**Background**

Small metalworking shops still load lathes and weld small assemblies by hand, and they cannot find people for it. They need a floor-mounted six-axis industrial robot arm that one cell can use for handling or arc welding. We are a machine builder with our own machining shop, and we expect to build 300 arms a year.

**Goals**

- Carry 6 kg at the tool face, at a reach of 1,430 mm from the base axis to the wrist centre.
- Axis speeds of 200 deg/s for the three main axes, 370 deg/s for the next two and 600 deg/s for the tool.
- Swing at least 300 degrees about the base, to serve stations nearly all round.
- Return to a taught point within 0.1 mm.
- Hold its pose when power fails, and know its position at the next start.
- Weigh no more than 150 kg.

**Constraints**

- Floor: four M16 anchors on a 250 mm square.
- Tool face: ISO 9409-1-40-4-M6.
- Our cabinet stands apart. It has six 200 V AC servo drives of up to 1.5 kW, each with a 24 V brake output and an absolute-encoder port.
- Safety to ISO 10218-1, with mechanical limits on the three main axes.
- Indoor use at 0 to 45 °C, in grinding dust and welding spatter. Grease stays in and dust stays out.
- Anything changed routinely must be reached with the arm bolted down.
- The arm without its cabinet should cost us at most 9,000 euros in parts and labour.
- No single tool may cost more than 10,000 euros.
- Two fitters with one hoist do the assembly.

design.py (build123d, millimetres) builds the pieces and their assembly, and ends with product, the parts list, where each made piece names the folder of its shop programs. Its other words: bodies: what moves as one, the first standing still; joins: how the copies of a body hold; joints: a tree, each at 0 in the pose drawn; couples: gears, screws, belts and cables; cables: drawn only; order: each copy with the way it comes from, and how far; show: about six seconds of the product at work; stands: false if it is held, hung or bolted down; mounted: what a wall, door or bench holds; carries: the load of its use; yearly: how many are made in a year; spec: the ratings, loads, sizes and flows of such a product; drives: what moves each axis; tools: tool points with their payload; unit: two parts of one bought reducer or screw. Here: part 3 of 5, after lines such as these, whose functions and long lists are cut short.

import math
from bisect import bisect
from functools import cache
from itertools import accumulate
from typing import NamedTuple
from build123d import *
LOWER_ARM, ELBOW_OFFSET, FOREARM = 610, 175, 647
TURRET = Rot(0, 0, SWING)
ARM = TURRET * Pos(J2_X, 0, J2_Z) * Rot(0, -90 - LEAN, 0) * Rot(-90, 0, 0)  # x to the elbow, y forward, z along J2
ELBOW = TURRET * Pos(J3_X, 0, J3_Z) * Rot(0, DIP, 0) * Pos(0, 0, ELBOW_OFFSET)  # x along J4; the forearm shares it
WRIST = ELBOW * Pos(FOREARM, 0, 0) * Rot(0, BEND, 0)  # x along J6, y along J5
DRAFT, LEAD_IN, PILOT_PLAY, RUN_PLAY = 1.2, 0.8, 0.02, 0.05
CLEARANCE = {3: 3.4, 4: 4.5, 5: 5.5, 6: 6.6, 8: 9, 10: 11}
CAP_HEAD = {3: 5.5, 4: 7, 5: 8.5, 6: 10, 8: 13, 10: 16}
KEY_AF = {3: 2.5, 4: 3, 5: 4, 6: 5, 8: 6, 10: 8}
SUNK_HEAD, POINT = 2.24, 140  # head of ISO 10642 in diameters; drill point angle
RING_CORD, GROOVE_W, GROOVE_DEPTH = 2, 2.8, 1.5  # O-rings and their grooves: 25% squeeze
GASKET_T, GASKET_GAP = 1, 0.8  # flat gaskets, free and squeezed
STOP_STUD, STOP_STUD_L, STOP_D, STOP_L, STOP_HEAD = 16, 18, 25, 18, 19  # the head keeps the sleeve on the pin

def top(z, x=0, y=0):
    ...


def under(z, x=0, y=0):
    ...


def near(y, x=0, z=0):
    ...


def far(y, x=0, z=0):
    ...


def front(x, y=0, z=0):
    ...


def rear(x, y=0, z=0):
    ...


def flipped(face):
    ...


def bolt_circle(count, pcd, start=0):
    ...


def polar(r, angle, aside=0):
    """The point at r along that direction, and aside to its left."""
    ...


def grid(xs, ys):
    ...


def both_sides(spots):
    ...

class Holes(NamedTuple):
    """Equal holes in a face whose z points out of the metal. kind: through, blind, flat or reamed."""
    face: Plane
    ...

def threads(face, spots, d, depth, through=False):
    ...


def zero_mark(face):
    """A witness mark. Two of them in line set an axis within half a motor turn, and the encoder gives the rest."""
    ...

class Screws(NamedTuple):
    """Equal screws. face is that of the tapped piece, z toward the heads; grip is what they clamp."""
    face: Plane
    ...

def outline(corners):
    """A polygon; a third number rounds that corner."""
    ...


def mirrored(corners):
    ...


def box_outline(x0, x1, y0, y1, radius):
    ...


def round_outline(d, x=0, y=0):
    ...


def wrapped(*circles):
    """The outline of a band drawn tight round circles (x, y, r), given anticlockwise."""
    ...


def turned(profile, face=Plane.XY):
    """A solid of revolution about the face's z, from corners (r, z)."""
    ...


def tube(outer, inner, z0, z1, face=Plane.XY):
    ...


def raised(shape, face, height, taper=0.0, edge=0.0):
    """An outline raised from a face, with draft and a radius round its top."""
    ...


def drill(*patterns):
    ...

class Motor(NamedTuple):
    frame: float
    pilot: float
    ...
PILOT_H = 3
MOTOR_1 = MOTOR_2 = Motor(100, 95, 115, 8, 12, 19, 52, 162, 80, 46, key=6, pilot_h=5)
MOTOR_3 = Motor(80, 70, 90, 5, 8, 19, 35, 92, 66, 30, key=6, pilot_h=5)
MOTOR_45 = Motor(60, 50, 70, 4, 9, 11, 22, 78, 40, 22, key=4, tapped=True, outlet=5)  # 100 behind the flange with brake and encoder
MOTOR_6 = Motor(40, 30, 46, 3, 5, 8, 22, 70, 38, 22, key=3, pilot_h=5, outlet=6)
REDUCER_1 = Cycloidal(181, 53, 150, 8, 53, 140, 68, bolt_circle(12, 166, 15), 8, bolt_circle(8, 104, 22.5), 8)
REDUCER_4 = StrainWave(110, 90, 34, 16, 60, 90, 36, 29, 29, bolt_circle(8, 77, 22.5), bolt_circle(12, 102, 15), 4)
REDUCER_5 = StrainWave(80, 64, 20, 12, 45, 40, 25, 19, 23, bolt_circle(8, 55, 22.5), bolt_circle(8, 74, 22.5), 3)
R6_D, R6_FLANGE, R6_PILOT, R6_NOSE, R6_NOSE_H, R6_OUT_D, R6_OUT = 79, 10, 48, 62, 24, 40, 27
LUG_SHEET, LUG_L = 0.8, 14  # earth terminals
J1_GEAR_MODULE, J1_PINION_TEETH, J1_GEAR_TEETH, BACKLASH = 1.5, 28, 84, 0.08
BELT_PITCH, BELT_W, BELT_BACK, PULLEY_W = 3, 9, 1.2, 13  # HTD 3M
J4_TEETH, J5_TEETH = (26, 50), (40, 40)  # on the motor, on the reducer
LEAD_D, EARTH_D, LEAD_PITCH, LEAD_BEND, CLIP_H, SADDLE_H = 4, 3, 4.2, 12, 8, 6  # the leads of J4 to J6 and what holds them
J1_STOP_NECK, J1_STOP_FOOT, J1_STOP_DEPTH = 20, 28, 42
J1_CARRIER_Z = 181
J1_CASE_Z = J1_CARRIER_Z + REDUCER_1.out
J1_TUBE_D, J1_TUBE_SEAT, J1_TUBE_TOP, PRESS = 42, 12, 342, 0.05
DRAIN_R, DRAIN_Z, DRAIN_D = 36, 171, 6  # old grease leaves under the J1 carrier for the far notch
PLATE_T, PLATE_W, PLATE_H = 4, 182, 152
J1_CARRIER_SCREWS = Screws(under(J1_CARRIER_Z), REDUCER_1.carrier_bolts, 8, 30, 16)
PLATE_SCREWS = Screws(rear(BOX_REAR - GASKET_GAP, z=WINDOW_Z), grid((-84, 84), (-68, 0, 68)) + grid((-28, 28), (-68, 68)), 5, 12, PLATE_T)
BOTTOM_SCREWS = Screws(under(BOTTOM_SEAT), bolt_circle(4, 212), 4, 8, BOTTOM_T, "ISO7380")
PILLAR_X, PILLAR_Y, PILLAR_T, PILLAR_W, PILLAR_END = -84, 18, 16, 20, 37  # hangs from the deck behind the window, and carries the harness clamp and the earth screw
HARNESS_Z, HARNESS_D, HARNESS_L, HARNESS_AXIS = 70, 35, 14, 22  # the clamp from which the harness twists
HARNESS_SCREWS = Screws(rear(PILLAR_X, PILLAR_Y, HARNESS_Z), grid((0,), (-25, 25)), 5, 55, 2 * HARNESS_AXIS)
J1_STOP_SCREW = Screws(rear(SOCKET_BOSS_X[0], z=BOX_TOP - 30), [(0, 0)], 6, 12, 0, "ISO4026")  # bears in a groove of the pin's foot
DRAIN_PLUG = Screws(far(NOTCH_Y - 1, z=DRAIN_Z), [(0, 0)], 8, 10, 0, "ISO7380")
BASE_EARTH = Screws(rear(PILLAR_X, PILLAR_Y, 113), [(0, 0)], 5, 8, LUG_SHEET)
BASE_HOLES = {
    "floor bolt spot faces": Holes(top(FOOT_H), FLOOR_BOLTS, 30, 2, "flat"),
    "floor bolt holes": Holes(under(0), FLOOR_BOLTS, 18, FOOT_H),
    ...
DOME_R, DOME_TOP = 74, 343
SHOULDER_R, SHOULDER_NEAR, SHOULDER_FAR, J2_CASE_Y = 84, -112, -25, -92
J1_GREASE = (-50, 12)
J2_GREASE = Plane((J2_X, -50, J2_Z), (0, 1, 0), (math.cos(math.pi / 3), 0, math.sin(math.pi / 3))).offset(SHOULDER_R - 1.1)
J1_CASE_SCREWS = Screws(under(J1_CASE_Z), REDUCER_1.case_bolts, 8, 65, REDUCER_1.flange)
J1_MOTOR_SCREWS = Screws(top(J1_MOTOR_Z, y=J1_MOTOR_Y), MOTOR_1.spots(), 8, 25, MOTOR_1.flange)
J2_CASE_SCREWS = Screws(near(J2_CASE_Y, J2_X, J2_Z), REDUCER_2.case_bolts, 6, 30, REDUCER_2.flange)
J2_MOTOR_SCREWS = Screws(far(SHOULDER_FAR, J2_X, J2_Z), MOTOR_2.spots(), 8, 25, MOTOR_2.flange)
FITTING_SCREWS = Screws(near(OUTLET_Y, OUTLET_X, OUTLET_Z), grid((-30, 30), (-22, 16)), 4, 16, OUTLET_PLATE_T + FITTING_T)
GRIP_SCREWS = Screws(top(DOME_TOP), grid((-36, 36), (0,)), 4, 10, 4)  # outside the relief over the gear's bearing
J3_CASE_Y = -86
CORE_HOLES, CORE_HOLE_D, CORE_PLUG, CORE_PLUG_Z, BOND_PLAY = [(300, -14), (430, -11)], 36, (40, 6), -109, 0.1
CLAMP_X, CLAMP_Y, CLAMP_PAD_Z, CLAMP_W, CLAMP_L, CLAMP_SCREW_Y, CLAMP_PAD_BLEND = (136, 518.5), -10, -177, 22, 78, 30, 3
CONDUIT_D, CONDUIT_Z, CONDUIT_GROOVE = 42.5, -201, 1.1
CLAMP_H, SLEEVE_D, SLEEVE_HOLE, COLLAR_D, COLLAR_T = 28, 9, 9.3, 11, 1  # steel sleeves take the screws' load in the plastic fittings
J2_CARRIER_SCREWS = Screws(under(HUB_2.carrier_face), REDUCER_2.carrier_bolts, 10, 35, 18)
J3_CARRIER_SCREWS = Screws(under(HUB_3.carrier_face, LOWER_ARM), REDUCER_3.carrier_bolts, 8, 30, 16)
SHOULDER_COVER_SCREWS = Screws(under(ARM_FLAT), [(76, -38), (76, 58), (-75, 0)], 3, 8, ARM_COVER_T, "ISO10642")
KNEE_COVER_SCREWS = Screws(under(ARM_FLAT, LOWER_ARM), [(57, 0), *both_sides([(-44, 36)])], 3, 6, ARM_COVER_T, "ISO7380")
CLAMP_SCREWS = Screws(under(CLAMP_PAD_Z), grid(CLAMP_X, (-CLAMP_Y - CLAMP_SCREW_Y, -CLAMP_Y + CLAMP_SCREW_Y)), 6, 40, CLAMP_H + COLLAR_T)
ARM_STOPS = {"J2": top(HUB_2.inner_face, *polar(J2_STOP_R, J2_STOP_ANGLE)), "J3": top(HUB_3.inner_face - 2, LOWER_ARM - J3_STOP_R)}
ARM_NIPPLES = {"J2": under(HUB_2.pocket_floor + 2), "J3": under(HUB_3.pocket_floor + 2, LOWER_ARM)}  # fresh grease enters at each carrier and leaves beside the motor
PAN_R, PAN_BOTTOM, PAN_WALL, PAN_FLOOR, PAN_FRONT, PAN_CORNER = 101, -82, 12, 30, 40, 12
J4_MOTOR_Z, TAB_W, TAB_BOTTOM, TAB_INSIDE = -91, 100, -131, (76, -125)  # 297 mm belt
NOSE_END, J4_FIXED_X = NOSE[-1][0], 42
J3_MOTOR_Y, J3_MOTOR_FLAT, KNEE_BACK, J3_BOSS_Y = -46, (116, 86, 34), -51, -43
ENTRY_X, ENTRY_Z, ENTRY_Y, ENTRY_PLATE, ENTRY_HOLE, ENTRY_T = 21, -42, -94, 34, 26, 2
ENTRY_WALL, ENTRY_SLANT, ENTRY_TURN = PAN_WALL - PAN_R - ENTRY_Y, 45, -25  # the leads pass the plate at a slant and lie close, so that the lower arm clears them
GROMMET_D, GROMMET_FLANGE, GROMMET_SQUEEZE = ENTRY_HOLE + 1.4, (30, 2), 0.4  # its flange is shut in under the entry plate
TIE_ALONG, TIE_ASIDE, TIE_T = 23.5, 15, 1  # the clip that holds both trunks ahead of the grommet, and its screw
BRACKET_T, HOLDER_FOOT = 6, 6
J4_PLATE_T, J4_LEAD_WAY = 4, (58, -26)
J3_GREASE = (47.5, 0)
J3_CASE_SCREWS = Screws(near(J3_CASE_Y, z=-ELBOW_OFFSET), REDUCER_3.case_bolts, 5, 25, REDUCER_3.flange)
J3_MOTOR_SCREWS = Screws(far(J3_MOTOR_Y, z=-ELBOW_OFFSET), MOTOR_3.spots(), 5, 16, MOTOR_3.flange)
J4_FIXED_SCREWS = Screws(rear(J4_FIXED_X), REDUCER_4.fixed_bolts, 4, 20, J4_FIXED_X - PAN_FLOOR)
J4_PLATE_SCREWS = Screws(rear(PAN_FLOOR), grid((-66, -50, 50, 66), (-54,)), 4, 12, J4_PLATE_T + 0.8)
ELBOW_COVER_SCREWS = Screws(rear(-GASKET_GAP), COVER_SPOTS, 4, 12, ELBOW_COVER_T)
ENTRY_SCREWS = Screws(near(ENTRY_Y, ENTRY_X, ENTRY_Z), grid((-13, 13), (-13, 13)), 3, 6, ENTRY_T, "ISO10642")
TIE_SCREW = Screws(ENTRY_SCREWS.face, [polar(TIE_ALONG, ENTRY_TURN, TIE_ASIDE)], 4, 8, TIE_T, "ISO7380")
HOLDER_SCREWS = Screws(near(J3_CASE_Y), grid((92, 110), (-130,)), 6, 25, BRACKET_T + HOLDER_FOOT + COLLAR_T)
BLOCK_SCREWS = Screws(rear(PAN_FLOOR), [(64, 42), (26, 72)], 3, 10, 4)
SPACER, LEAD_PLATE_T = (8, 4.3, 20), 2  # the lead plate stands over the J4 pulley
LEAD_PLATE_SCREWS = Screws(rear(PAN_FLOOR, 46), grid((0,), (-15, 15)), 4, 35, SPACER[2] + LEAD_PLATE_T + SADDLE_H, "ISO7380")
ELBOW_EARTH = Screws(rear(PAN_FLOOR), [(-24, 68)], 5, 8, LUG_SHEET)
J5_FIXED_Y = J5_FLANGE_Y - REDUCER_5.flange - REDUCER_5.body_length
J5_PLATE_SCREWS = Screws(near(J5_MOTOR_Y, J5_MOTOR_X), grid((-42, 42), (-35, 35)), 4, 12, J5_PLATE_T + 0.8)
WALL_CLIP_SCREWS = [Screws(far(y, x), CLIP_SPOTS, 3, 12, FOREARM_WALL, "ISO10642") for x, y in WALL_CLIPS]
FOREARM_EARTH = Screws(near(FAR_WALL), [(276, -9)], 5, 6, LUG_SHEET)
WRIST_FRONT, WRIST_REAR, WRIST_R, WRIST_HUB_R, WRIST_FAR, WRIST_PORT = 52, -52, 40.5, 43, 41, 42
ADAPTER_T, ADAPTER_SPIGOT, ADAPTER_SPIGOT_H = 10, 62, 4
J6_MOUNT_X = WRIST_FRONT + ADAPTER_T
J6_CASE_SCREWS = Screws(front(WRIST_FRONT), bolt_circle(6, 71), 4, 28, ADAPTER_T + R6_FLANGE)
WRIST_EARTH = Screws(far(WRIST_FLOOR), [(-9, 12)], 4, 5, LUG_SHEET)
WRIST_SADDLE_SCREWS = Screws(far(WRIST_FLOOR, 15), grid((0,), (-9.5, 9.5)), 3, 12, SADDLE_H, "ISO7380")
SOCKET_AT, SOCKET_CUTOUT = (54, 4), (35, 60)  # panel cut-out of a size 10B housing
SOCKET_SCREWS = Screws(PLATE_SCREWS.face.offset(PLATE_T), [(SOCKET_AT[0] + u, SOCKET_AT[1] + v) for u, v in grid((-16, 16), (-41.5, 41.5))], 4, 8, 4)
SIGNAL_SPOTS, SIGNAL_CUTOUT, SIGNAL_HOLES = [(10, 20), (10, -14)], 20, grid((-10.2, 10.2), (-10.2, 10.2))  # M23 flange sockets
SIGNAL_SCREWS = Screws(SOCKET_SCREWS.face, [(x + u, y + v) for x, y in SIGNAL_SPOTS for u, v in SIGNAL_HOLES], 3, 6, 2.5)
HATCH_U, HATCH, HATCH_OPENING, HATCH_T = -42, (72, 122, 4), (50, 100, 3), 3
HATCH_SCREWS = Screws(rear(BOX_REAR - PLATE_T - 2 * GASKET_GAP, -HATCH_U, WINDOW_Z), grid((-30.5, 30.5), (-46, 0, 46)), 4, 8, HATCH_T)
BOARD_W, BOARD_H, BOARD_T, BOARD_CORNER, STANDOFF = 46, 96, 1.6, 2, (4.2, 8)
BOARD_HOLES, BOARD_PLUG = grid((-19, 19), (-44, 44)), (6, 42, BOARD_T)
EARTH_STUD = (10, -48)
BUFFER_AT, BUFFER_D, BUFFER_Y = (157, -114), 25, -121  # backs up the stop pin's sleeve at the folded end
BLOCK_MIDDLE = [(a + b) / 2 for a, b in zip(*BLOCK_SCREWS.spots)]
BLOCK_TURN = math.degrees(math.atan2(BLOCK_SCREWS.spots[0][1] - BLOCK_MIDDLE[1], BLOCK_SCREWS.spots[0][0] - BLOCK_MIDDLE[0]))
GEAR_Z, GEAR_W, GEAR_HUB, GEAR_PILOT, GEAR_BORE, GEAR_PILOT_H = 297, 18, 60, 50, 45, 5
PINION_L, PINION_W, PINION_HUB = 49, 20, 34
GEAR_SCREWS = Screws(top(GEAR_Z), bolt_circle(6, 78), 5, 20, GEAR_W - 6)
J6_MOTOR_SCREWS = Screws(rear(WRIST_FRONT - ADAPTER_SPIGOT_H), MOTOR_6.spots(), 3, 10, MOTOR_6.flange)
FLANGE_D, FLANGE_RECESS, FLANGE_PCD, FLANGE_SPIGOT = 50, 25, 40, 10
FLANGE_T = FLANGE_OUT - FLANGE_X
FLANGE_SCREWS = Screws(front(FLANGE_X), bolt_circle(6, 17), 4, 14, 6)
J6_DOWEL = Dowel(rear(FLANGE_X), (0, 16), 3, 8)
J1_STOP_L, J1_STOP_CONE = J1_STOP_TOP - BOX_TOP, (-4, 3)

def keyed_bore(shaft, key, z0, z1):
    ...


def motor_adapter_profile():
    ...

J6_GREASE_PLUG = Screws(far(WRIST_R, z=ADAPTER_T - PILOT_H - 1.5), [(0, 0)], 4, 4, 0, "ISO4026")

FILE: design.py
ADAPTER_HOLES = {"screw holes": Holes(top(ADAPTER_T), J6_CASE_SCREWS.spots, CLEARANCE[4], ADAPTER_T), "motor threads": J6_MOTOR_SCREWS.tapped(under(-ADAPTER_SPIGOT_H)),
                 "grease port": J6_GREASE_PLUG.tapped()._replace(depth=WRIST_R - MOTOR_6.pilot / 2 + 1)}


def make_j6_motor_adapter():
    with BuildPart() as adapter:
        add(turned(motor_adapter_profile()))
        drill(*ADAPTER_HOLES.values())
    return adapter.part


def tool_flange_profile():
    r, recess, spigot = FLANGE_D / 2, FLANGE_RECESS / 2, (FLANGE_SPIGOT - PILOT_PLAY) / 2
    return [(0, -2), (spigot - 0.4, -2), (spigot, -1.6), (spigot, 0), (r - 0.5, 0), (r, 0.5), (r, FLANGE_T - 1), (r - 1, FLANGE_T),
            (recess + 0.5, FLANGE_T), (recess, FLANGE_T - 0.5), (recess, FLANGE_SCREWS.grip), (0, FLANGE_SCREWS.grip)]


FLANGE_HOLES = {
    "tool threads": threads(top(FLANGE_T), bolt_circle(4, FLANGE_PCD, 45), 6, FLANGE_T, True),
    "tool dowel hole": Holes(top(FLANGE_T), bolt_circle(1, FLANGE_PCD), 6, 11, "reamed"),
    "zero mark": zero_mark(near(-FLANGE_D / 2, z=FLANGE_T / 2)),
    "screw holes": FLANGE_SCREWS.clear(Plane.XY),
    "dowel hole": Holes(under(0), [(0, -J6_DOWEL.spot[1])], J6_DOWEL.d, J6_DOWEL.depth, "reamed"),
}


def make_tool_flange():
    with BuildPart() as flange:
        add(turned(tool_flange_profile()))
        drill(*FLANGE_HOLES.values())
    return flange.part


# ---------------------------------------------------------------- bought: servo motors, flange face on z = 0, shaft along +z
SOCKET_D, SOCKET_H = (20, 16), 10  # the power and the encoder socket of J1 to J3 differ in size, so their plugs cannot be swapped
FLAT_PLUG = (12, 10, 4)  # the leads of J4 to J6 end in keyed flat plugs on their motors, which pass the J5 tube and the J4 lead way


def rotor_span(m):
    return -0.66 * m.body, -m.flange - 6


def socket_spots(m):
    """Where the power and the encoder lead leave the motor's +y side."""
    return (0, m.frame / 2, (18 if m.frame > 60 else 10) - m.body), (0, (m.frame if m.frame > 60 else m.cap) / 2 - 2, -m.body - m.outlet)


def lead_socket(m, k):
    _, y, z = socket_spots(m)[k]
    if m.frame > 60:
        return raised(round_outline(SOCKET_D[k]), far(y, z=z), SOCKET_H)
    length, width, height = FLAT_PLUG
    return raised(box_outline(-length / 2, length / 2, -width / 2, width / 2, 1), far(y - 1, z=z), height + 1)


def socket_thread(m, k):
    x, y, z = socket_spots(m)[k]
    return {"male": True, "d": SOCKET_D[k], "pitch": 1, "from": [x, y + SOCKET_H, z], "to": [x, y + 2, z]}


def motor_flange_holes(m):
    if m.tapped:
        return threads(top(0), m.spots(), m.bolt, m.flange, True)
    return Holes(top(0), m.spots(), CLEARANCE[m.bolt], m.flange)


def make_motor_stator(m):
    half, notch = m.frame / 2, m.pcd / 2 * math.sqrt(0.5) - CAP_HEAD[m.bolt] / 2 - 1
    back, ahead = rotor_span(m)
    with BuildPart() as stator:
        extrude(box_outline(-half, half, -half, half, m.frame / 12), amount=-m.flange)
        with BuildSketch(top(-m.flange)):
            Rectangle(m.frame, m.frame)
            with Locations(*grid((-half, half), (-half, half))):
                RectangleRounded(2 * (half - notch), 2 * (half - notch), CAP_HEAD[m.bolt] / 2, mode=Mode.SUBTRACT)
            if m.frame > 80:
                with PolarLocations(half, 4):
                    with Locations(*grid((0,), (-0.7 * notch, -0.42 * notch, 0.42 * notch, 0.7 * notch))):
                        Rectangle(4, 3, mode=Mode.SUBTRACT)
        extrude(amount=m.flange - m.body)
        extrude(round_outline(m.pilot - PILOT_PLAY), amount=m.pilot_h)
        chamfer(stator.edges().sort_by(Axis.Z)[-1], 0.5)
        add(lead_socket(m, 0))
        journal, room, brake = m.shaft / 2 + 3 + RUN_PLAY, 0.27 * m.frame, 0.36 * m.frame
        add(turned([(0, m.pilot_h), (journal, m.pilot_h), (journal, ahead + 0.2), (room, ahead + 0.2), (room, back - 0.2), (m.shaft / 2 + RUN_PLAY, back - 0.2),
                    (m.shaft / 2 + RUN_PLAY, back - 6), (brake, back - 6), (brake, -m.body), (0, -m.body)]), mode=Mode.SUBTRACT)
        drill(motor_flange_holes(m))
    return stator.part


def shaft_end_thread(m):
    return threads(top(m.shaft_length), [(0, 0)], {100: 6, 80: 5, 60: 4, 40: 3}[m.frame], 16 if m.frame > 60 else 9)


def shaft_key(shaft, key, z0, z1):
    half = (key - PILOT_PLAY) / 2
    return raised(wrapped((0, z0 + key / 2, half), (0, z1 - key / 2, half)), front(shaft / 2 - 1.5), 1.5 + 0.4 * key)


def make_motor_rotor(m):
    r, (back, ahead) = m.shaft / 2, rotor_span(m)
    core, disc, friction = 0.27 * m.frame - 0.6, 0.3 * m.cap, back - 10
    with BuildPart() as rotor:
        add(turned([(0, m.shaft_length), (r - 0.5, m.shaft_length), (r, m.shaft_length - 0.5), (r, m.pilot_h), (r + 3, m.pilot_h), (r + 3, ahead), (core, ahead), (core, back), (r, back),
                    (r, friction + 1), (core, friction + 1), (core, friction - 1), (r, friction - 1), (r, -m.body - 6), (disc, -m.body - 6), (disc, -m.body - 7.5), (0, -m.body - 7.5)]))
        add(shaft_key(m.shaft, m.key, 7, m.shaft_length - 2))
        drill(shaft_end_thread(m))
    return rotor.part


def make_motor_brake(m):
    r, outer, face = m.shaft / 2 + 1, 0.36 * m.frame, rotor_span(m)[0] - 6
    slot = 0.27 * m.frame
    return turned([(r, face), (outer, face), (outer, -m.body), (r, -m.body), (r, face - 5.2), (slot, face - 5.2), (slot, face - 2.8), (r, face - 2.8)])


def make_motor_encoder(m):
    r, end, spot = m.cap / 2, -m.body - m.cap_length, socket_spots(m)[1]
    with BuildPart() as encoder:
        add(turned([(0, -m.body), (r, -m.body), (r - 0.5, end, m.cap / 20), (0, end)]))
        if m.frame > 60:
            add(raised(box_outline(-m.cap / 4, m.cap / 4, 0, spot[1], 3), top(-m.body), 4 - m.cap_length))
            drill(Holes(under(end), bolt_circle(4, m.cap - 18, 45), 8, 2, "flat"))
            add([under(end + 2, *screw).location * make_screw("ISO7380", 3, 1) for screw in bolt_circle(4, m.cap - 18, 45)])
        add(lead_socket(m, 1))
        add(turned([(0, -m.body), (r - 4, -m.body), (r - 4, -m.body - 9), (0, -m.body - 9)]), mode=Mode.SUBTRACT)
        add(turned([(0, -m.body - 11), (r - 4, -m.body - 11), (r - 4, end + 3), (0, end + 3)]), mode=Mode.SUBTRACT)
        add(turned([(0, -m.body), (2, -m.body), (2, end + 3), (0, end + 3)]), mode=Mode.SUBTRACT)
    return encoder.part


PLUG_D, PLUG_GLAND, PLUG_RISE, PLUG_L = (23, 20), (9, 6), 23, 54
PLUG_SEAMS, PLUG_FLUTES = (31, 42), 12  # between shell, adapter and gland nut; both nuts are fluted


def make_motor_plug(k):
    """An angled circular plug; its coupling nut stands on z = 0 and the lead leaves along +x."""
    r, gland = PLUG_D[k] / 2, PLUG_GLAND[k] / 2
    with BuildPart() as plug:
        add(turned([(0, 0), (r + 2, 0), (r + 2, 9), (r + 0.5, 10), (r + 0.5, PLUG_RISE + r + 1, 6), (0, PLUG_RISE + r + 1)]))
        add(turned([(0, 0), (r - 1, 0), (r - 1, 22), (r, 23), (r, PLUG_L - 1), (r - 1, PLUG_L), (gland, PLUG_L), (gland, PLUG_L - 4), (0, PLUG_L - 4)], front(0, z=PLUG_RISE)))
        add([tube(2 * r + 2, 2 * r - 1.2, x, x + 1, front(0, z=PLUG_RISE)) for x in PLUG_SEAMS], mode=Mode.SUBTRACT)
        for face, nut, length in ((Plane.XY, r + 2, 9), (front(PLUG_SEAMS[1] + 1, z=PLUG_RISE), r, PLUG_L - PLUG_SEAMS[1])):
            with BuildSketch(face):
                with PolarLocations(nut + 0.6, PLUG_FLUTES, 15):
                    Circle(1.2)
            extrude(amount=length, mode=Mode.SUBTRACT)
        extrude(round_outline(SOCKET_D[k]), amount=SOCKET_H - 2, mode=Mode.SUBTRACT)
    return plug.part


# ---------------------------------------------------------------- bought: reducers, without their teeth
RACE_W, RACE_H, SHAFT_FLAT, HOLLOW_KEY = 8, 11, 0.5, 3


def cycloidal_levels(c):
    """The rear and the front main bearing, by their outer faces."""
    return -c.back + 7, c.nose - 7


def spigot_ring(c):
    return c.spigot - 2 * GROOVE_DEPTH, -c.back / 2


def make_cycloidal_case(c):
    inner, (back, ahead), spigot = c.carrier / 2 + 0.1, cycloidal_levels(c), (c.spigot - PILOT_PLAY) / 2
    nose = [(spigot, c.flange), (spigot, c.nose)] if c.nose > c.flange else []
    with BuildPart() as case:
        add(turned([(inner, -c.back), (spigot - 0.5, -c.back), (spigot, 0.5 - c.back), (spigot, 0), (c.d / 2, 0), (c.d / 2, c.flange - 1), (c.d / 2 - 1, c.flange), *nose, (inner, c.nose),
                    (inner, ahead - RACE_W), (inner - 5, ahead - RACE_W), (inner - 5, back + RACE_W), (inner, back + RACE_W)]))
        root, z = spigot_ring(c)
        add(tube(c.spigot + 2, root, z - GROOVE_W / 2, z + GROOVE_W / 2), mode=Mode.SUBTRACT)
        drill(Holes(top(c.flange), c.case_bolts, CLEARANCE[c.case_bolt], c.flange))
    return case.part


def make_main_bearing(c):
    """An angular-contact bearing between case and carrier."""
    outer, inner = c.carrier / 2 + 0.1, c.carrier / 2 - RACE_H + RUN_PLAY
    with BuildPart() as bearing:
        add(tube(2 * outer, 2 * inner, 0, RACE_W))
        for z in (0, RACE_W - 1):
            add(tube(2 * outer - 7, 2 * inner + 7, z, z + 1), mode=Mode.SUBTRACT)
    return bearing.part


def carrier_threads(c):
    return threads(top(c.out), c.carrier_bolts, c.carrier_bolt, 2.5 * c.carrier_bolt)


def make_cycloidal_carrier(c, way, *holes):
    """Output flange, hold flange and, between the bearings, the two cycloid discs; way is its bore."""
    r, (back, ahead) = (c.carrier - PILOT_PLAY) / 2, cycloidal_levels(c)
    seat, disc, middle = c.carrier / 2 - RACE_H, c.carrier / 2 - 5.2, (back + ahead) / 2
    discs = [(seat, back + RACE_W + 0.3), (disc, back + RACE_W + 0.3), (disc, middle - 0.4), (seat, middle - 0.4), (seat, middle + 0.4), (disc, middle + 0.4), (disc, ahead - RACE_W - 0.3), (seat, ahead - RACE_W - 0.3)]
    with BuildPart() as carrier:
        add(turned([(r, 1 - c.back), (r, back - RUN_PLAY), (seat, back - RUN_PLAY), *discs, (seat, ahead + RUN_PLAY), (r, ahead + RUN_PLAY), (r, c.out - 0.5), (r - 0.5, c.out), *way]))
        drill(carrier_threads(c), *holes)
    return carrier.part


SUN_D, SUN_END, SUN_FLANGE, SUN_FLANGE_T = 56, 28, 92, 12
SUN_TOP = J1_CASE_Z - GEAR_Z
J1_WAY = [(J1_TUBE_D / 2 + 0.5, REDUCER_1.out), (J1_TUBE_D / 2 + 0.5, SUN_END + RUN_PLAY), (SUN_D / 2 + RUN_PLAY, SUN_END + RUN_PLAY), (SUN_D / 2 + RUN_PLAY, 16.1), (SUN_D / 2 + 4.2, 16.1),
          (SUN_D / 2 + 4.2, 5.9), (SUN_D / 2 + RUN_PLAY, 5.9), (SUN_D / 2 + RUN_PLAY, 1 - REDUCER_1.back)]
J1_GREASE_WAYS = Holes(top(REDUCER_1.out), both_sides([(0, DRAIN_R + 1)]), 6, REDUCER_1.out + REDUCER_1.back)
SUN_THREADS = GEAR_SCREWS.tapped(under(SUN_TOP), SUN_FLANGE_T)


def make_j1_reducer_input():
    r, pilot = SUN_D / 2, (GEAR_PILOT - PILOT_PLAY) / 2
    with BuildPart() as sun:
        add(turned([(GEAR_BORE / 2, SUN_END), (r, SUN_END), (r, 16), (r + 4, 16), (r + 4, 6), (r, 6), (r, SUN_TOP + SUN_FLANGE_T), (SUN_FLANGE / 2, SUN_TOP + SUN_FLANGE_T), (SUN_FLANGE / 2, SUN_TOP),
                    (pilot, SUN_TOP), (pilot, SUN_TOP - GEAR_PILOT_H), (GEAR_BORE / 2, SUN_TOP - GEAR_PILOT_H)]))
        drill(SUN_THREADS)
    return sun.part


class InputGear(NamedTuple):
    """The input gear of a solid-shaft reducer, keyed on the motor; z as for the reducer."""
    motor: Motor
    motor_face: float
    hub: float
    end: float
    screw: int


INPUT_2 = InputGear(MOTOR_2, J2_CASE_Y - SHOULDER_FAR, 34, 22, 50)
INPUT_3 = InputGear(MOTOR_3, J3_CASE_Y - J3_MOTOR_Y, 31, 27, 40)


def input_way(c, g):
    shoulder = g.motor_face + g.motor.shaft_length + 5
    return [(g.hub / 4 + 1, c.out), (g.hub / 4 + 1, shoulder + 0.5), (g.hub / 2 + 0.3, shoulder + 0.5), (g.hub / 2 + 0.3, 1 - c.back)]


def make_input_gear(g):
    start, shaft_end = g.motor_face + g.motor.pilot_h, g.motor_face + g.motor.shaft_length
    with BuildPart() as gear:
        add(turned([(0, start), (g.hub / 2, start), (g.hub / 2, shaft_end + 5), (g.hub / 4, shaft_end + 5), (g.hub / 4, g.end), (0, g.end)]))
        keyed_bore(g.motor.shaft, g.motor.key, start, shaft_end + 1)
        drill(Holes(top(g.end), [(0, 0)], CLEARANCE[shaft_end_thread(g.motor).thread], g.end - shaft_end))
    return gear.part

def wave_sizes(s):
    """Radius of the splines' mesh, and the crossed-roller bearing's radius, height and half size."""
    return s.body / 2 - 9, s.body / 2 - 1.5, s.body_length + s.flange / 2 - 1, s.flange / 4.5


def diamond(r, z, half):
    return [(r, z - half), (r + half, z), (r, z + half), (r - half, z)]


def fixed_threads(s):
    return threads(under(0), s.fixed_bolts, s.bolt, 2.6 * s.bolt)


def make_wave_housing(s):
    """Input cover, circular spline and inner ring."""
    mesh, race, z, half = wave_sizes(s)
    journal, pilot = s.shaft / 2 + RUN_PLAY, (s.pilot - PILOT_PLAY) / 2
    with BuildPart() as housing:
        add(turned([(journal, -PILOT_H), (pilot, -PILOT_H), (pilot, 0), (s.body / 2, 0), (s.body / 2, s.body_length - 0.5), (race - 0.2, s.body_length - 0.5), (race - 0.2, s.body_length + s.flange - 3),
                    (mesh, s.body_length + s.flange - 3), (mesh, 5), (journal, 5)]))
        add(turned(diamond(race, z, half)), mode=Mode.SUBTRACT)
        drill(fixed_threads(s))
    return housing.part


def make_crossed_rollers(s):
    return turned(diamond(*wave_sizes(s)[1:]))


def make_wave_output(s, *holes):
    """Outer ring, output plate and flexspline."""
    mesh, race, z, half = wave_sizes(s)
    face, journal, pilot = s.body_length + s.flange, s.shaft / 2 + RUN_PLAY, (s.out_pilot - PILOT_PLAY) / 2
    with BuildPart() as output:
        add(turned([(race + 0.2, s.body_length), (s.d / 2 - 0.1, s.body_length), (s.d / 2 - 0.1, face), (pilot, face), (pilot, face + PILOT_H), (s.bore / 2 - 0.8, face + PILOT_H), (s.bore / 2 - 0.8, face),
                    (journal, face), (journal, face - 2.5), (mesh - 1, face - 2.5), (mesh - 1, 6), (mesh - 0.2, 6), (mesh - 0.2, face - 2.5), (race + 0.2, face - 2.5)]))
        add(turned(diamond(race, z, half + RUN_PLAY)), mode=Mode.SUBTRACT)
        drill(Holes(top(face), s.out_bolts, CLEARANCE[s.bolt], s.flange), *holes)
    return output.part


def make_wave_generator(s):
    cam, r, end = wave_sizes(s)[0] - 1.1, s.shaft / 2, s.body_length + s.flange - 0.1
    shoulder = -PILOT_H - 1
    with BuildPart() as generator:
        add(turned([(s.bore / 2, -s.shaft_out), (r, -s.shaft_out), (r, shoulder), (r + 2, shoulder), (r + 2, -PILOT_H - 0.1), (r, -PILOT_H - 0.1),
                    (r, 5.1), (r + 3, 5.1), (r + 3, 7), (cam, 7), (cam, 14), (r, 14), (r, end), (s.bore / 2, end)]))
        add(shaft_key(s.shaft, HOLLOW_KEY, 1 - s.shaft_out, shoulder - 1))
        add(raised(box_outline(-r, r, r - SHAFT_FLAT, r + 2, 0.1), top(PULLEY_W - s.shaft_out), s.shaft_out - PULLEY_W + shoulder - 0.5), mode=Mode.SUBTRACT)
    return generator.part


R6_MESH, R6_RACE, R6_WEB = 22, (25, 18, 2.6), 14
J6_CASE_RING, J6_END_CAP = 53, (R6_OUT - 8, R6_OUT - 4)  # with the motor's ring and shaft seal they shut the grease in
INPUT_6 = InputGear(MOTOR_6, -ADAPTER_T - ADAPTER_SPIGOT_H, 14, 10, 8)


def make_j6_reducer_housing():
    pilot = (R6_PILOT - PILOT_PLAY) / 2
    with BuildPart() as housing:
        add(turned([(R6_MESH, -PILOT_H), (pilot, -PILOT_H), (pilot, 0), (R6_D / 2, 0), (R6_D / 2, R6_FLANGE), (R6_NOSE / 2, R6_FLANGE), (R6_NOSE / 2, R6_NOSE_H, 1.5), (R6_RACE[0] + 0.2, R6_NOSE_H),
                    (R6_RACE[0] + 0.2, R6_WEB - 1.5), (R6_MESH, R6_WEB - 1.5)]))
        add(turned(diamond(*R6_RACE)), mode=Mode.SUBTRACT)
        add(tube(J6_CASE_RING + RING_CORD + GROOVE_W, J6_CASE_RING + RING_CORD - GROOVE_W, 0, GROOVE_DEPTH), mode=Mode.SUBTRACT)
        drill(Holes(top(R6_FLANGE), J6_CASE_SCREWS.spots, CLEARANCE[4], R6_FLANGE))
    return housing.part


R6_THREADS = FLANGE_SCREWS.tapped(top(R6_OUT))


def make_j6_reducer_output():
    race = R6_RACE[0] - 0.2
    with BuildPart() as output:
        add(turned([(FLANGE_SPIGOT / 2, R6_OUT), (R6_OUT_D / 2, R6_OUT), (R6_OUT_D / 2, R6_NOSE_H), (race, R6_NOSE_H), (race, R6_WEB - 1), (R6_MESH - 0.2, R6_WEB - 1), (R6_MESH - 0.2, -1), (R6_MESH - 0.9, -1),
                    (R6_MESH - 0.9, R6_WEB - 1), (FLANGE_SPIGOT / 2, R6_WEB - 1)]))
        add(turned(diamond(*R6_RACE[:2], R6_RACE[2] + RUN_PLAY)), mode=Mode.SUBTRACT)
        drill(R6_THREADS, J6_DOWEL.slip_hole(front(J6_MOUNT_X).location))
    return output.part


def make_j6_wave_generator():
    g, start = INPUT_6, INPUT_6.motor_face + MOTOR_6.pilot_h
    with BuildPart() as generator:
        add(turned([(0, start), (g.hub / 2 + 1, start), (g.hub / 2 + 1, 0), (R6_MESH - 1, 0), (R6_MESH - 1, 6), (g.hub / 2 + 1, 6), (g.hub / 2 + 1, g.end), (0, g.end)]))
        keyed_bore(g.motor.shaft, g.motor.key, start, g.end - 1.5)
        drill(Holes(top(g.end), [(0, 0)], CLEARANCE[3], 2))
    return generator.part


# ---------------------------------------------------------------- bought: belt drives, bearings, seals, fittings
SET_SCREW, PULLEY_HUB_WALL, NIPPLE_STUD = (3, 5), 5, 6
MOTOR_PULLEY_ENDS = (MOTOR_45.pilot_h, MOTOR_45.shaft_length + 0.5)


def pulley_r(teeth):
    return teeth * BELT_PITCH / math.tau - 0.38


def set_screw_thread(s):
    return threads(far(s.shaft / 2 + PULLEY_HUB_WALL, z=PULLEY_W + 3), [(0, 0)], SET_SCREW[0], PULLEY_HUB_WALL + 1, True)


def toothed_rim(teeth):
    r = pulley_r(teeth)
    with BuildPart() as rim:
        with BuildSketch():
            Circle(r)
            with PolarLocations(r - 0.25, teeth):
                Circle(0.95, mode=Mode.SUBTRACT)
        extrude(amount=PULLEY_W)
        for z in (0, PULLEY_W - 1):
            extrude(top(z) * round_outline(2 * r + 4), amount=1)
    return rim.part


def make_motor_pulley(teeth, gap):
    """Keyed; the shaft's end screw draws its hub against the shoulder. z = 0 is the motor's flange."""
    (foot, head), r = MOTOR_PULLEY_ENDS, MOTOR_45.shaft / 2
    with BuildPart() as pulley:
        add(Pos(0, 0, gap) * toothed_rim(teeth))
        add(turned([(0, foot), (r + 2.8, foot), (r + PULLEY_HUB_WALL, foot + 1), (r + PULLEY_HUB_WALL, head), (0, head)]))
        keyed_bore(MOTOR_45.shaft, MOTOR_45.key, foot, head)
    return pulley.part


def make_reducer_pulley(teeth, s):
    """Keyed; a set screw in its hub, clear of the belt, only keeps it against the shoulder."""
    end = s.shaft_out - PILOT_H - 1
    with BuildPart() as pulley:
        add(toothed_rim(teeth))
        extrude(top(PULLEY_W) * round_outline(s.shaft + 2 * PULLEY_HUB_WALL), amount=end - PULLEY_W)
        keyed_bore(s.shaft, HOLLOW_KEY, 0, end)
        drill(set_screw_thread(s))
    return pulley.part


def make_belt(teeth, centres):
    """From the motor's pulley at the origin to the reducer's on +x."""
    with BuildPart() as belt:
        for extra, mode in ((BELT_BACK, Mode.ADD), (0.02, Mode.SUBTRACT)):
            extrude(top((PULLEY_W - BELT_W) / 2) * wrapped((0, 0, pulley_r(teeth[0]) + extra), (centres, 0, pulley_r(teeth[1]) + extra)), amount=BELT_W, mode=mode)
    return belt.part


def make_bearing_ring(sizes, outer, gap=1.0):
    bore_d, d, w = sizes
    middle, ball = (bore_d + d) / 4, round(0.14 * (d - bore_d), 1)
    with BuildPart() as ring:
        add(tube(d, 2 * middle + gap, 0, w) if outer else tube(2 * middle - gap, bore_d, 0, w))
        with Locations((0, 0, w / 2)):
            Torus(middle, ball + RUN_PLAY * outer, mode=Mode.SUBTRACT if outer else Mode.ADD)
    return ring.part


def make_lip_seal(sizes):
    inner, outer, w = sizes[0] / 2 + 0.03, sizes[1] / 2, sizes[2]
    return turned([(inner, 0), (outer, 0), (outer, w), (outer - 1.5, w), (outer - 1.5, 2), (inner + 2.5, 2), (inner + 2.5, w - 1), (inner, w - 1)])


def make_o_ring(bore_d):
    with BuildPart() as ring:
        Torus((bore_d + RING_CORD) / 2, RING_CORD / 2)
    return ring.part


def make_grease_nipple():
    with BuildPart() as nipple:
        add(turned([(0, -NIPPLE_STUD), (3, -NIPPLE_STUD), (3, 3), (2.2, 4), (2.2, 5.5), (3.2, 7, 1.4), (1.4, 9), (0, 9)]))
        with BuildSketch():
            RegularPolygon(3.5, 6, major_radius=False)
        extrude(amount=3)
    return nipple.part


def make_buffer():
    reach = J3_CASE_Y - BRACKET_T - BUFFER_Y
    with BuildPart() as buffer:
        add(turned([(0, -BRACKET_T), (3, -BRACKET_T), (3, 0), (6, 0), (6, reach), (0, reach)]))
        with Locations((0, 0, reach)):
            Sphere(BUFFER_D / 2)
    return buffer.part


def make_stop_pin():
    r = STOP_STUD / 2
    with BuildPart() as pin:
        add(turned([(0, -STOP_STUD_L), (r - 1.5, -STOP_STUD_L), (r, 1.5 - STOP_STUD_L), (r, 0), (STOP_D / 2 - 1, 0), (STOP_D / 2 - 1, 2), (r, 2),
                    (r, STOP_L - 2), (STOP_HEAD / 2, STOP_L - 2), (STOP_HEAD / 2, STOP_L), (0, STOP_L)]))
        with BuildSketch(top(STOP_L)):
            RegularPolygon(KEY_AF[10] / 2, 6, major_radius=False)
        extrude(amount=-6, mode=Mode.SUBTRACT)
    return pin.part


def make_stop_sleeve():
    return turned([(STOP_STUD / 2, 2), (STOP_D / 2, 2), (STOP_D / 2, STOP_L, 1), (STOP_HEAD / 2, STOP_L), (STOP_HEAD / 2, STOP_L - 2), (STOP_STUD / 2, STOP_L - 2)])


def make_j1_stop_sleeve():
    """Stretched over the neck."""
    return tube(STOP_D, J1_STOP_NECK - 0.5, J1_STOP_CONE[1], J1_STOP_L)


CONDUIT_BORE, CONDUIT_RIB, CONDUIT_OVER = 39.6, 4.5, 4  # bore, pitch, ribs beyond the middle of each clamp
CONDUIT_RUN = (CLAMP_X[0] - CONDUIT_OVER * CONDUIT_RIB, CLAMP_X[1] + CONDUIT_OVER * CONDUIT_RIB)


def make_conduit_run():
    """The stretch of the corrugated conduit that the clamps hold straight."""
    r, length = CONDUIT_D / 2, CONDUIT_RUN[1] - CONDUIT_RUN[0]
    rib = ((0.6, CONDUIT_GROOVE), (1, 0), (CONDUIT_RIB - 1, 0), (CONDUIT_RIB - 0.6, CONDUIT_GROOVE))
    ribs = [(r - drop, k * CONDUIT_RIB + z) for k in range(round(length / CONDUIT_RIB)) for z, drop in rib]
    return turned([(CONDUIT_BORE / 2, 0), (r - CONDUIT_GROOVE, 0), *ribs, (r - CONDUIT_GROOVE, length), (CONDUIT_BORE / 2, length)])


def make_core_plug():
    r, high = CORE_PLUG[0] / 2, CORE_PLUG[1]
    return turned([(0, -high), (r, -high, 1.5), (r, 0), (r - 1, 0), (r - 1, 1 - high, 0.5), (0, 1 - high)])


def make_sleeve(length):
    hole, shank, collar = CLEARANCE[6] / 2, SLEEVE_D / 2, COLLAR_D / 2
    return turned([(hole, 0), (shank, 0), (shank, length), (collar, length), (collar, length + COLLAR_T), (hole, length + COLLAR_T)])


# The harness: x, y in the J1 tube and diameter of each cable
HARNESS = {"J1 power": (-9, 8, 8), "J1 encoder": (-1, 1, 5), "J2 power": (3, 11.5, 8), "J2 encoder": (11, 6, 5),
           "J3 power": (8.5, -8.5, 7), "J3 encoder": (13.5, -1, 5), "wrist power": (-10, -4.5, 9), "wrist encoder": (-1, -10, 8)}
CONDUIT_LANES = {"wrist power": -11.5, "wrist encoder": -2.5, "J3 power": 6, "J3 encoder": 12.5}
INSERT_D, FRAME_D = HARNESS_D + 1.6, 52


def make_harness_insert():
    """A slit rubber insert, squeezed by its clamp, that grips and seals each cable. One stands in the base and one on the turret, and J1 twists the harness between them."""
    with BuildPart() as insert:
        extrude(round_outline(INSERT_D), amount=HARNESS_L)
        drill(*(Holes(top(HARNESS_L), [(x, y)], d, HARNESS_L) for x, y, d in HARNESS.values()))
    return insert.part


def make_grip_frame():
    """Shuts the mouth of the J1 tube."""
    (x0, _), (x1, _) = GRIP_SCREWS.spots
    with BuildPart() as frame:
        extrude(wrapped((x0, 0, 7), (x1, 0, 7)), amount=GRIP_SCREWS.grip)
        add(turned([(0, 0), (FRAME_D / 2, 0), (FRAME_D / 2, GRIP_SCREWS.grip), (FRAME_D / 2 - 3, HARNESS_L, 1.5), (0, HARNESS_L)]))
        drill(Holes(top(HARNESS_L), [(0, 0)], HARNESS_D, HARNESS_L), GRIP_SCREWS.clear(Plane.XY))
    return frame.part


def make_earth_lug(screw):
    """A ring terminal; its lead leaves along +x."""
    with BuildPart() as lug:
        extrude(wrapped((0, 0, 0.95 * screw), (LUG_L - 2, 0, 2)), amount=LUG_SHEET)
        add(raised(box_outline(-2, 2, 0, 4, 1), front(LUG_L - 6), 6))
        drill(Holes(top(LUG_SHEET), [(0, 0)], screw + 0.3, LUG_SHEET))
    return lug.part


GROMMET_LANES = {"wrist power": -4.8, "wrist encoder": 4.8}
GROMMET_WAY = Pos(0, 0, (ENTRY_T - ENTRY_WALL) / 2) * Rot(0, 0, ENTRY_TURN) * Rot(0, ENTRY_SLANT, 0)  # z along the leads, outward
TIE_W, TIE_RISE = 8, 9


def make_grommet():
    """Slit, with a slanted hole that seals each trunk. It is larger than its hole, and the entry plate squeezes its flange into a recess."""
    r, flange, high = GROMMET_D / 2, GROMMET_FLANGE[0] / 2, GROMMET_SQUEEZE / 2
    low = high - GROMMET_FLANGE[1]
    with BuildPart() as grommet:
        add(turned([(0, -ENTRY_WALL), (r, -ENTRY_WALL), (r, low), (flange, low), (flange, high), (r, high), (r, ENTRY_T), (0, ENTRY_T)]))
        drill(*(Holes(Plane(GROMMET_WAY).offset(15), [(0, y)], HARNESS[name][2], 30) for name, y in GROMMET_LANES.items()))
    return grommet.part


def make_trunk_clip():
    """A cushioned P-clip that takes the pull of both trunks, which run along x."""
    def band(wider):
        return wrapped(*((y, TIE_RISE, HARNESS[name][2] / 2 + wider) for name, y in GROMMET_LANES.items()))

    leg = GROMMET_LANES["wrist encoder"] + HARNESS["wrist encoder"][2] / 2
    with BuildPart() as clip:
        extrude(box_outline(-TIE_W / 2, TIE_W / 2, leg, TIE_ASIDE + 4.5, 0.5), amount=TIE_T)
        add(raised(outline([(leg, 0), (leg + 1.5, 0), (leg + 1.5, TIE_RISE, 1), (leg, TIE_RISE + 2)]), front(-TIE_W / 2), TIE_W))
        add(raised(band(TIE_T), front(-TIE_W / 2), TIE_W))
        add(raised(band(0), front(-TIE_W / 2), TIE_W), mode=Mode.SUBTRACT)
        drill(Holes(top(TIE_T), [(0, TIE_ASIDE)], CLEARANCE[TIE_SCREW.d], TIE_T))
    return clip.part


SOCKET_BODY, LEVER_PIVOT = (41, 73, 29), (22, 17)


def make_socket_housing():
    w, h, tall = SOCKET_BODY
    with BuildPart() as housing:
        extrude(box_outline(-21.5, 21.5, -46.5, 46.5, 5), amount=SOCKET_SCREWS.grip)
        extrude(box_outline(-w / 2, w / 2, -h / 2, h / 2, 4), amount=tall)
        extrude(top(tall) * box_outline(3 - w / 2, w / 2 - 3, 3 - h / 2, h / 2 - 3, 2), amount=-12, mode=Mode.SUBTRACT)
        extrude(top(-14) * box_outline(-14, 14, -26, 26, 2), amount=tall + 12)
        drill(Holes(top(tall - 2), grid([4.2 * k - 10.5 for k in range(6)], range(-21, 22, 7)), 2.2, 8, "flat"), Holes(top(SOCKET_SCREWS.grip), grid((-16, 16), (-41.5, 41.5)), CLEARANCE[4], SOCKET_SCREWS.grip))
        for y in (-LEVER_PIVOT[0], LEVER_PIVOT[0]):
            add(raised(round_outline(5, y, LEVER_PIVOT[1]), front(-w / 2 - 2.5), w + 5))
    return housing.part


def make_socket_lever():
    half, (y, z) = SOCKET_BODY[0] / 2, LEVER_PIVOT
    with BuildPart() as lever:
        for x in (-half - 2, half):
            add(raised(wrapped((y, z, 6), (y + 27, z + 7, 4), (y + 11, z + 10, 4)), front(x), 2))
            add(raised(wrapped((y + 25, z + 8, 4), (y + 12, z + 18, 3)), front(x), 2))
        add(raised(round_outline(6, y + 27, z + 7), front(-half), 2 * half))
        add(raised(round_outline(5, y, z), front(-half - 3), 2 * half + 6), mode=Mode.SUBTRACT)
    return lever.part


def make_signal_socket(coding):
    """coding is the angle of its key."""
    with BuildPart() as socket:
        extrude(box_outline(-13.5, 13.5, -13.5, 13.5, 3), amount=SIGNAL_SCREWS.grip)
        add(turned([(0, -12), (9, -12), (9, 0), (10.5, 0), (10.5, 7), (11.5, 8), (11.5, 15), (9.5, 15), (9.5, 9), (0, 9)]))
        extrude(top(9) * round_outline(2.4, *polar(9.5, coding)), amount=6)
        drill(Holes(top(9), bolt_circle(12, 14) + bolt_circle(6, 7) + [(0, 0)], 1.2, 5, "flat"), Holes(top(SIGNAL_SCREWS.grip), SIGNAL_HOLES, CLEARANCE[3], SIGNAL_SCREWS.grip))
    return socket.part


def make_plug_block(screws):
    """A row of keyed plugs in their sockets, between two screws."""
    half = math.dist(*screws.spots) / 2
    with BuildPart() as block:
        extrude(box_outline(-half - 4, half + 4, -7, 7, 3), amount=screws.grip)
        extrude(box_outline(5 - half, half - 5, -8, 8, 1), amount=26)
        for x in (-0.27 * half, 0.27 * half):
            extrude(top(26, x) * box_outline(-0.5, 0.5, -8, 8, 0.1), amount=-16, mode=Mode.SUBTRACT)
        drill(Holes(top(screws.grip), [(-half, 0), (half, 0)], CLEARANCE[3], screws.grip))
    return block.part


def make_harness_clamp():
    """Half of a split block clamp, from its split on z = 0."""
    with BuildPart() as half:
        extrude(box_outline(-HARNESS_L / 2, HARNESS_L / 2, -31, 31, 2), amount=HARNESS_AXIS)
        drill(Holes(front(HARNESS_L / 2), [(0, 0)], HARNESS_D, HARNESS_L), Holes(top(HARNESS_AXIS), HARNESS_SCREWS.spots, CLEARANCE[HARNESS_SCREWS.d], HARNESS_AXIS))
    return half.part


CLIP_THREADS = WALL_CLIP_SCREWS[0].tapped(top(0), CLIP_H)


def in_row(k, count):
    return (k - (count - 1) / 2) * LEAD_PITCH


def make_lead_clip(count):
    """A cushioned saddle that holds a row of leads flat on a wall."""
    half = count * LEAD_PITCH / 2
    with BuildPart() as clip:
        extrude(box_outline(-4, 4, -19, 19, 3), amount=-CLIP_H)
        extrude(box_outline(-6, 6, -half, half, 0.5), amount=-LEAD_D, mode=Mode.SUBTRACT)
        drill(CLIP_THREADS)
    return clip.part


def make_lead_saddle(count, screws):
    """The same, standing on z = 0 and screwed from above."""
    half, end = count * LEAD_PITCH / 2, screws.spots[1][1] + screws.d
    with BuildPart() as saddle:
        extrude(box_outline(-4, 4, -end, end, 3), amount=SADDLE_H)
        extrude(box_outline(-6, 6, -half, half, 0.5), amount=LEAD_D, mode=Mode.SUBTRACT)
        drill(Holes(top(SADDLE_H), screws.spots, CLEARANCE[screws.d], SADDLE_H))
    return saddle.part


# ---------------------------------------------------------------- bought: fasteners, bearing face on z = 0
@cache
def make_screw(standard, d, length):
    r, tip = d / 2, 0.12 * d
    shank = [(0, -length), (r - tip, -length), (r, tip - length)]
    if standard == "ISO4762":
        head, socket = [(r, 0), (CAP_HEAD[d] / 2, 0), (CAP_HEAD[d] / 2, 0.9 * d), (0.45 * CAP_HEAD[d], d), (0, d)], (d, KEY_AF[d], 0.55 * d)
    elif standard == "ISO7380":
        head, socket = [(r, 0), (0.95 * d, 0), (0.95 * d, 0.08 * d), (0.8 * d, 0.32 * d), (0.45 * d, 0.55 * d), (0, 0.55 * d)], (0.55 * d, 0.62 * d, 0.35 * d)
    elif standard == "ISO10642":
        head, socket = [(r, r - SUNK_HEAD * r), (SUNK_HEAD * r, 0), (0, 0)], (0, 0.62 * d, 0.4 * d)
    else:
        head, socket = [(r, 0), (0, 0)], (0, d / 2, 0.4 * d)
    with BuildPart() as screw:
        add(turned(shank + head))
        with BuildSketch(top(socket[0])):
            RegularPolygon(socket[1] / 2, 6, major_radius=False)
        extrude(amount=-socket[2], mode=Mode.SUBTRACT)
    return screw.part


SHANK_PRESS, HEAD_PLAY, DIAMOND_LAND, DIAMOND_WAIST = 0.02, 0.01, 0.2, 0.7  # ground to p6 (s6 at 3 mm) and g6; width of the lands and across the relief, in diameters
STEEL_G_MM3 = 0.00785


def make_dowel(pin):
    """A relieved pin has a diamond head. Its two narrow lands clock the joint; with the pilot's play they let the hole lie 0.07 off either way along x, which points away from the pilot."""
    r, lead, half = pin.d / 2, pin.d / 10, pin.length / 2
    head, shank, land = r - HEAD_PLAY / 2, r + SHANK_PRESS / 2, DIAMOND_LAND * r
    with BuildPart() as dowel:
        add(turned([(0, half), (head, half), (head, pin.length - lead), (head - lead, pin.length), (0, pin.length)]))
        add(raised(outline(mirrored([(land, -r), (DIAMOND_WAIST * r, 0), (land, r)])), top(half), half), mode=Mode.INTERSECT)
        add(turned([(0, 0), (shank - lead, 0), (shank, lead), (shank, half), (0, half)]))
    return dowel.part


def make_earth_nut():
    with BuildPart() as nut:
        with BuildSketch():
            RegularPolygon(4, 6, major_radius=False)
            Circle(2.5, mode=Mode.SUBTRACT)
        extrude(amount=4.7)
    return nut.part


# ---------------------------------------------------------------- where things stand
def on(frame, face, turn=0):
    return frame * face.location * Rot(0, 0, turn)


FLOOR = Location()
PLATE_AT, HATCH_AT = on(FLOOR, PLATE_SCREWS.face), on(FLOOR, HATCH_SCREWS.face)
BOARD_FACE = flipped(HATCH_SCREWS.face.offset(HATCH_T - STANDOFF[1]))
J1_CASE_AT, J1_CARRIER_AT = on(TURRET, under(J1_CASE_Z)), on(FLOOR, under(J1_CASE_Z))
J2_CASE_AT, J2_CARRIER_AT = on(TURRET, J2_CASE_SCREWS.face), on(ARM, under(J2_CASE_Y))
J3_CASE_AT, J3_CARRIER_AT = on(ELBOW, J3_CASE_SCREWS.face), on(ARM, under(J3_CASE_Y, LOWER_ARM))
J4_AT = on(ELBOW, front(J4_FIXED_X))
J5_AT, J5_OUTPUT_AT = on(ELBOW, far(J5_FIXED_Y, FOREARM)), on(WRIST, far(J5_FIXED_Y))
J6_AT = on(WRIST, front(J6_MOUNT_X))
MOTOR_AT = {
    1: on(TURRET, flipped(J1_MOTOR_SCREWS.face), 180),
    2: on(TURRET, flipped(J2_MOTOR_SCREWS.face)),
    3: on(ELBOW, flipped(J3_MOTOR_SCREWS.face), -90),
    4: on(ELBOW, rear(PAN_FLOOR, z=J4_MOTOR_Z), 90),
    5: on(ELBOW, J5_PLATE_SCREWS.face, 90),
    6: on(WRIST, front(WRIST_FRONT - ADAPTER_SPIGOT_H), -90),
}
MOTORS = {1: MOTOR_1, 2: MOTOR_2, 3: MOTOR_3, 4: MOTOR_45, 5: MOTOR_45, 6: MOTOR_6}
J1_ROTOR_AT = MOTOR_AT[1] * Rot(0, 0, 180 / J1_PINION_TEETH)
J3_INPUT_AT, J6_INPUT_AT = (place * Rot(0, 0, -90) for place in (J3_CASE_AT, J6_AT))
PLUG_TURNS = {1: (-90, -45), 2: (-135, -135), 3: (-45, -45)}
PLUG_AT = {(j, k): on(MOTOR_AT[j], far(spot[1] + 2, z=spot[2]), turns[k]) for j, turns in PLUG_TURNS.items() for k, spot in enumerate(socket_spots(MOTORS[j]))}
PULLEY_AT = {"J4 motor": MOTOR_AT[4], "J4 reducer": J4_AT * Pos(0, 0, -REDUCER_4.shaft_out),
             "J5 motor": MOTOR_AT[5], "J5 reducer": J5_AT * Pos(0, 0, -REDUCER_5.shaft_out)}
BELT_STAGES = {4: (J4_TEETH, REDUCER_4), 5: (J5_TEETH, REDUCER_5)}
POWER_AT, *SIGNALS_AT = (PLATE_AT * Pos(*spot, PLATE_T) for spot in (SOCKET_AT, *SIGNAL_SPOTS))
BRACKET_AT = on(ELBOW, HOLDER_SCREWS.face)
BLOCK_AT = on(ELBOW, BLOCK_SCREWS.face) * Pos(*BLOCK_MIDDLE) * Rot(0, 0, BLOCK_TURN)
NIPPLES_AT = [TURRET * Pos(*J1_GREASE, DOME_TOP - 2), *(on(ARM, face) for face in ARM_NIPPLES.values())]
OUTLETS_AT = [on(TURRET, J2_GREASE), on(ELBOW, J3_MOTOR_SCREWS.face) * Pos(*J3_GREASE)]
J1_STOP_AT, STOPS_AT = on(FLOOR, BASE_HOLES["stop pin socket"].face), [on(ARM, face) for face in ARM_STOPS.values()]
LUGS_AT = [on(PLATE_AT, under(0, *EARTH_STUD)), *(on(frame, s.face) * Pos(*s.spots[0]) * Rot(0, 0, turn)
           for frame, s, turn in ((FLOOR, BASE_EARTH, 0), (ELBOW, ELBOW_EARTH, 0), (ELBOW, FOREARM_EARTH, 180), (WRIST, WRIST_EARTH, 25)))]
CLIPS_AT = [on(ELBOW, s.face) for s in WALL_CLIP_SCREWS]
LEAD_PLATE_AT = on(ELBOW, LEAD_PLATE_SCREWS.face.offset(SPACER[2]))
ELBOW_SADDLE_AT, WRIST_SADDLE_AT = LEAD_PLATE_AT * Pos(0, 0, LEAD_PLATE_T), on(WRIST, WRIST_SADDLE_SCREWS.face)
TIE_AT = on(ELBOW, ENTRY_SCREWS.face, ENTRY_TURN) * Pos(TIE_ALONG, 0)
HARNESS_SPLIT, GRIP_AT = HARNESS_SCREWS.face.offset(HARNESS_AXIS), on(TURRET, GRIP_SCREWS.face)


def laid(radius, side, *corners):
    """Sections of a cable way, straight from corner to corner and bent round each; x starts toward side. A fourth number gives a corner its own radius."""
    spots = [Vector(*corner[:3]) for corner in corners]
    sections = [Plane(spots[0], side, spots[1] - spots[0])]
    for corner, spot, onward in zip(corners[1:], spots[1:], spots[2:]):
        last, r = sections[-1], (*corner, radius)[3]
        angle, normal = last.z_dir.get_angle(onward - spot), last.z_dir.cross(onward - spot).normalized()
        start = spot - last.z_dir * r * math.tan(math.radians(angle / 2))
        inward, axis = normal.cross(last.z_dir) * r, Axis((0, 0, 0), normal)
        sections += [Plane(start + inward - inward.rotate(axis, a), last.x_dir.rotate(axis, a), last.z_dir.rotate(axis, a)) for a in (0, angle / 2, angle)]
    sections.append(Plane(spots[-1], sections[-1].x_dir, sections[-1].z_dir))
    return [a for a, b in zip(sections, sections[1:]) if (b.origin - a.origin).length > 2] + sections[-1:]


# From the J1 tube the harness lies in a loose half turn round the floor of the base to its clamp. Beyond that, a service loop lets the connector plate come off by 250
HARNESS_X, HARNESS_BEND = PILLAR_X - HARNESS_AXIS, 38
J1_LOOP = laid(HARNESS_BEND, (1, 0, 0), (0, 0, J1_CARRIER_Z), (0, 0, 44), (78, 0, 44), (78, 80, 44), (HARNESS_X, 64, HARNESS_Z), (HARNESS_X, PILLAR_Y + HARNESS_L / 2, HARNESS_Z))
SERVICE_LOOP = laid(HARNESS_BEND, J1_LOOP[-1].x_dir, (HARNESS_X, PILLAR_Y - HARNESS_L / 2, HARNESS_Z), (HARNESS_X, -54, HARNESS_Z), (35, -58, 32), (35, -58, 124), (-50, -50, 118))
WASHER_T, END_WASHER, PULLEY_WASHER = 0.8, (24, 6.4, 2.5), (16, 4.3, 1.5)
PULLEY_SCREW = Screws(top(MOTOR_PULLEY_ENDS[1]), [(0, 0)], 4, 10, PULLEY_WASHER[2])


def under_cover(frame, screws):
    """The place of a cover's gasket, which is drawn at its free thickness."""
    return on(frame, screws.face.offset(-(GASKET_T + GASKET_GAP) / 2))


def end_screw(gear):
    return Screws(top(gear.end), [(0, 0)], shaft_end_thread(gear.motor).thread, gear.screw, 0)


def belt_motor_screws(thickness):
    return Screws(top(0), MOTOR_45.spots(), MOTOR_45.bolt, 10, thickness)


# name: body, frame, screws. Earth screws go in dry, grease nipples and plugs with thread sealant, all others with medium thread locker.
FASTENERS = {
    "J1 carrier screw": ("base", FLOOR, J1_CARRIER_SCREWS),
    "Connector plate screw": ("base", FLOOR, PLATE_SCREWS),
    "Socket screw": ("base", FLOOR, SOCKET_SCREWS),
    "Encoder socket screw": ("base", FLOOR, SIGNAL_SCREWS),
    "Board screw": ("base", FLOOR, Screws(BOARD_FACE, BOARD_HOLES, 3, 6, BOARD_T, "ISO7380")),
    "Bottom cover screw": ("base", FLOOR, BOTTOM_SCREWS),
    "Harness clamp screw": ("base", FLOOR, HARNESS_SCREWS),
    "Hatch screw": ("base", FLOOR, HATCH_SCREWS),
    "J1 stop screw": ("base", FLOOR, J1_STOP_SCREW),
    "Grease drain screw": ("base", FLOOR, DRAIN_PLUG),
    "Base earth screw": ("base", FLOOR, BASE_EARTH),
    "Centre gear screw": ("J1 centre gear", TURRET, GEAR_SCREWS),
    "J1 case screw": ("turret", TURRET, J1_CASE_SCREWS),
    "J1 motor screw": ("turret", TURRET, J1_MOTOR_SCREWS),
    "J1 pinion screw": ("J1 rotor", J1_ROTOR_AT, Screws(top(MOTOR_1.pilot_h + PINION_L), [(0, 0)], 6, 16, END_WASHER[2])),
    "J2 case screw": ("turret", TURRET, J2_CASE_SCREWS),
    "J2 motor screw": ("turret", TURRET, J2_MOTOR_SCREWS),
    "J2 input screw": ("J2 rotor", J2_CASE_AT, end_screw(INPUT_2)),
    "Fitting screw": ("turret", TURRET, FITTING_SCREWS),
    "Grip frame screw": ("turret", TURRET, GRIP_SCREWS),
    "J2 carrier screw": ("lower arm", ARM, J2_CARRIER_SCREWS),

    "J3 carrier screw": ("lower arm", ARM, J3_CARRIER_SCREWS),
    "Shoulder cover screw": ("lower arm", ARM, SHOULDER_COVER_SCREWS),
    "Arm end cover screw": ("lower arm", ARM, KNEE_COVER_SCREWS),
    "Clamp screw": ("lower arm", ARM, CLAMP_SCREWS),
    "J3 case screw": ("elbow", ELBOW, J3_CASE_SCREWS),
    "J3 motor screw": ("elbow", ELBOW, J3_MOTOR_SCREWS),
    "J3 input screw": ("J3 rotor", J3_INPUT_AT, end_screw(INPUT_3)),
    "J4 housing screw": ("elbow", ELBOW, J4_FIXED_SCREWS),
    "J4 motor screw": ("elbow", MOTOR_AT[4], belt_motor_screws(J4_PLATE_T)),
    "J4 plate screw": ("elbow", ELBOW, J4_PLATE_SCREWS),
    "Plug block screw": ("elbow", ELBOW, BLOCK_SCREWS),
    "Elbow earth screw": ("elbow", ELBOW, ELBOW_EARTH),
    "Elbow cover screw": ("elbow", ELBOW, ELBOW_COVER_SCREWS),
    "Entry plate screw": ("elbow", ELBOW, ENTRY_SCREWS),
    "Holder screw": ("elbow", ELBOW, HOLDER_SCREWS),
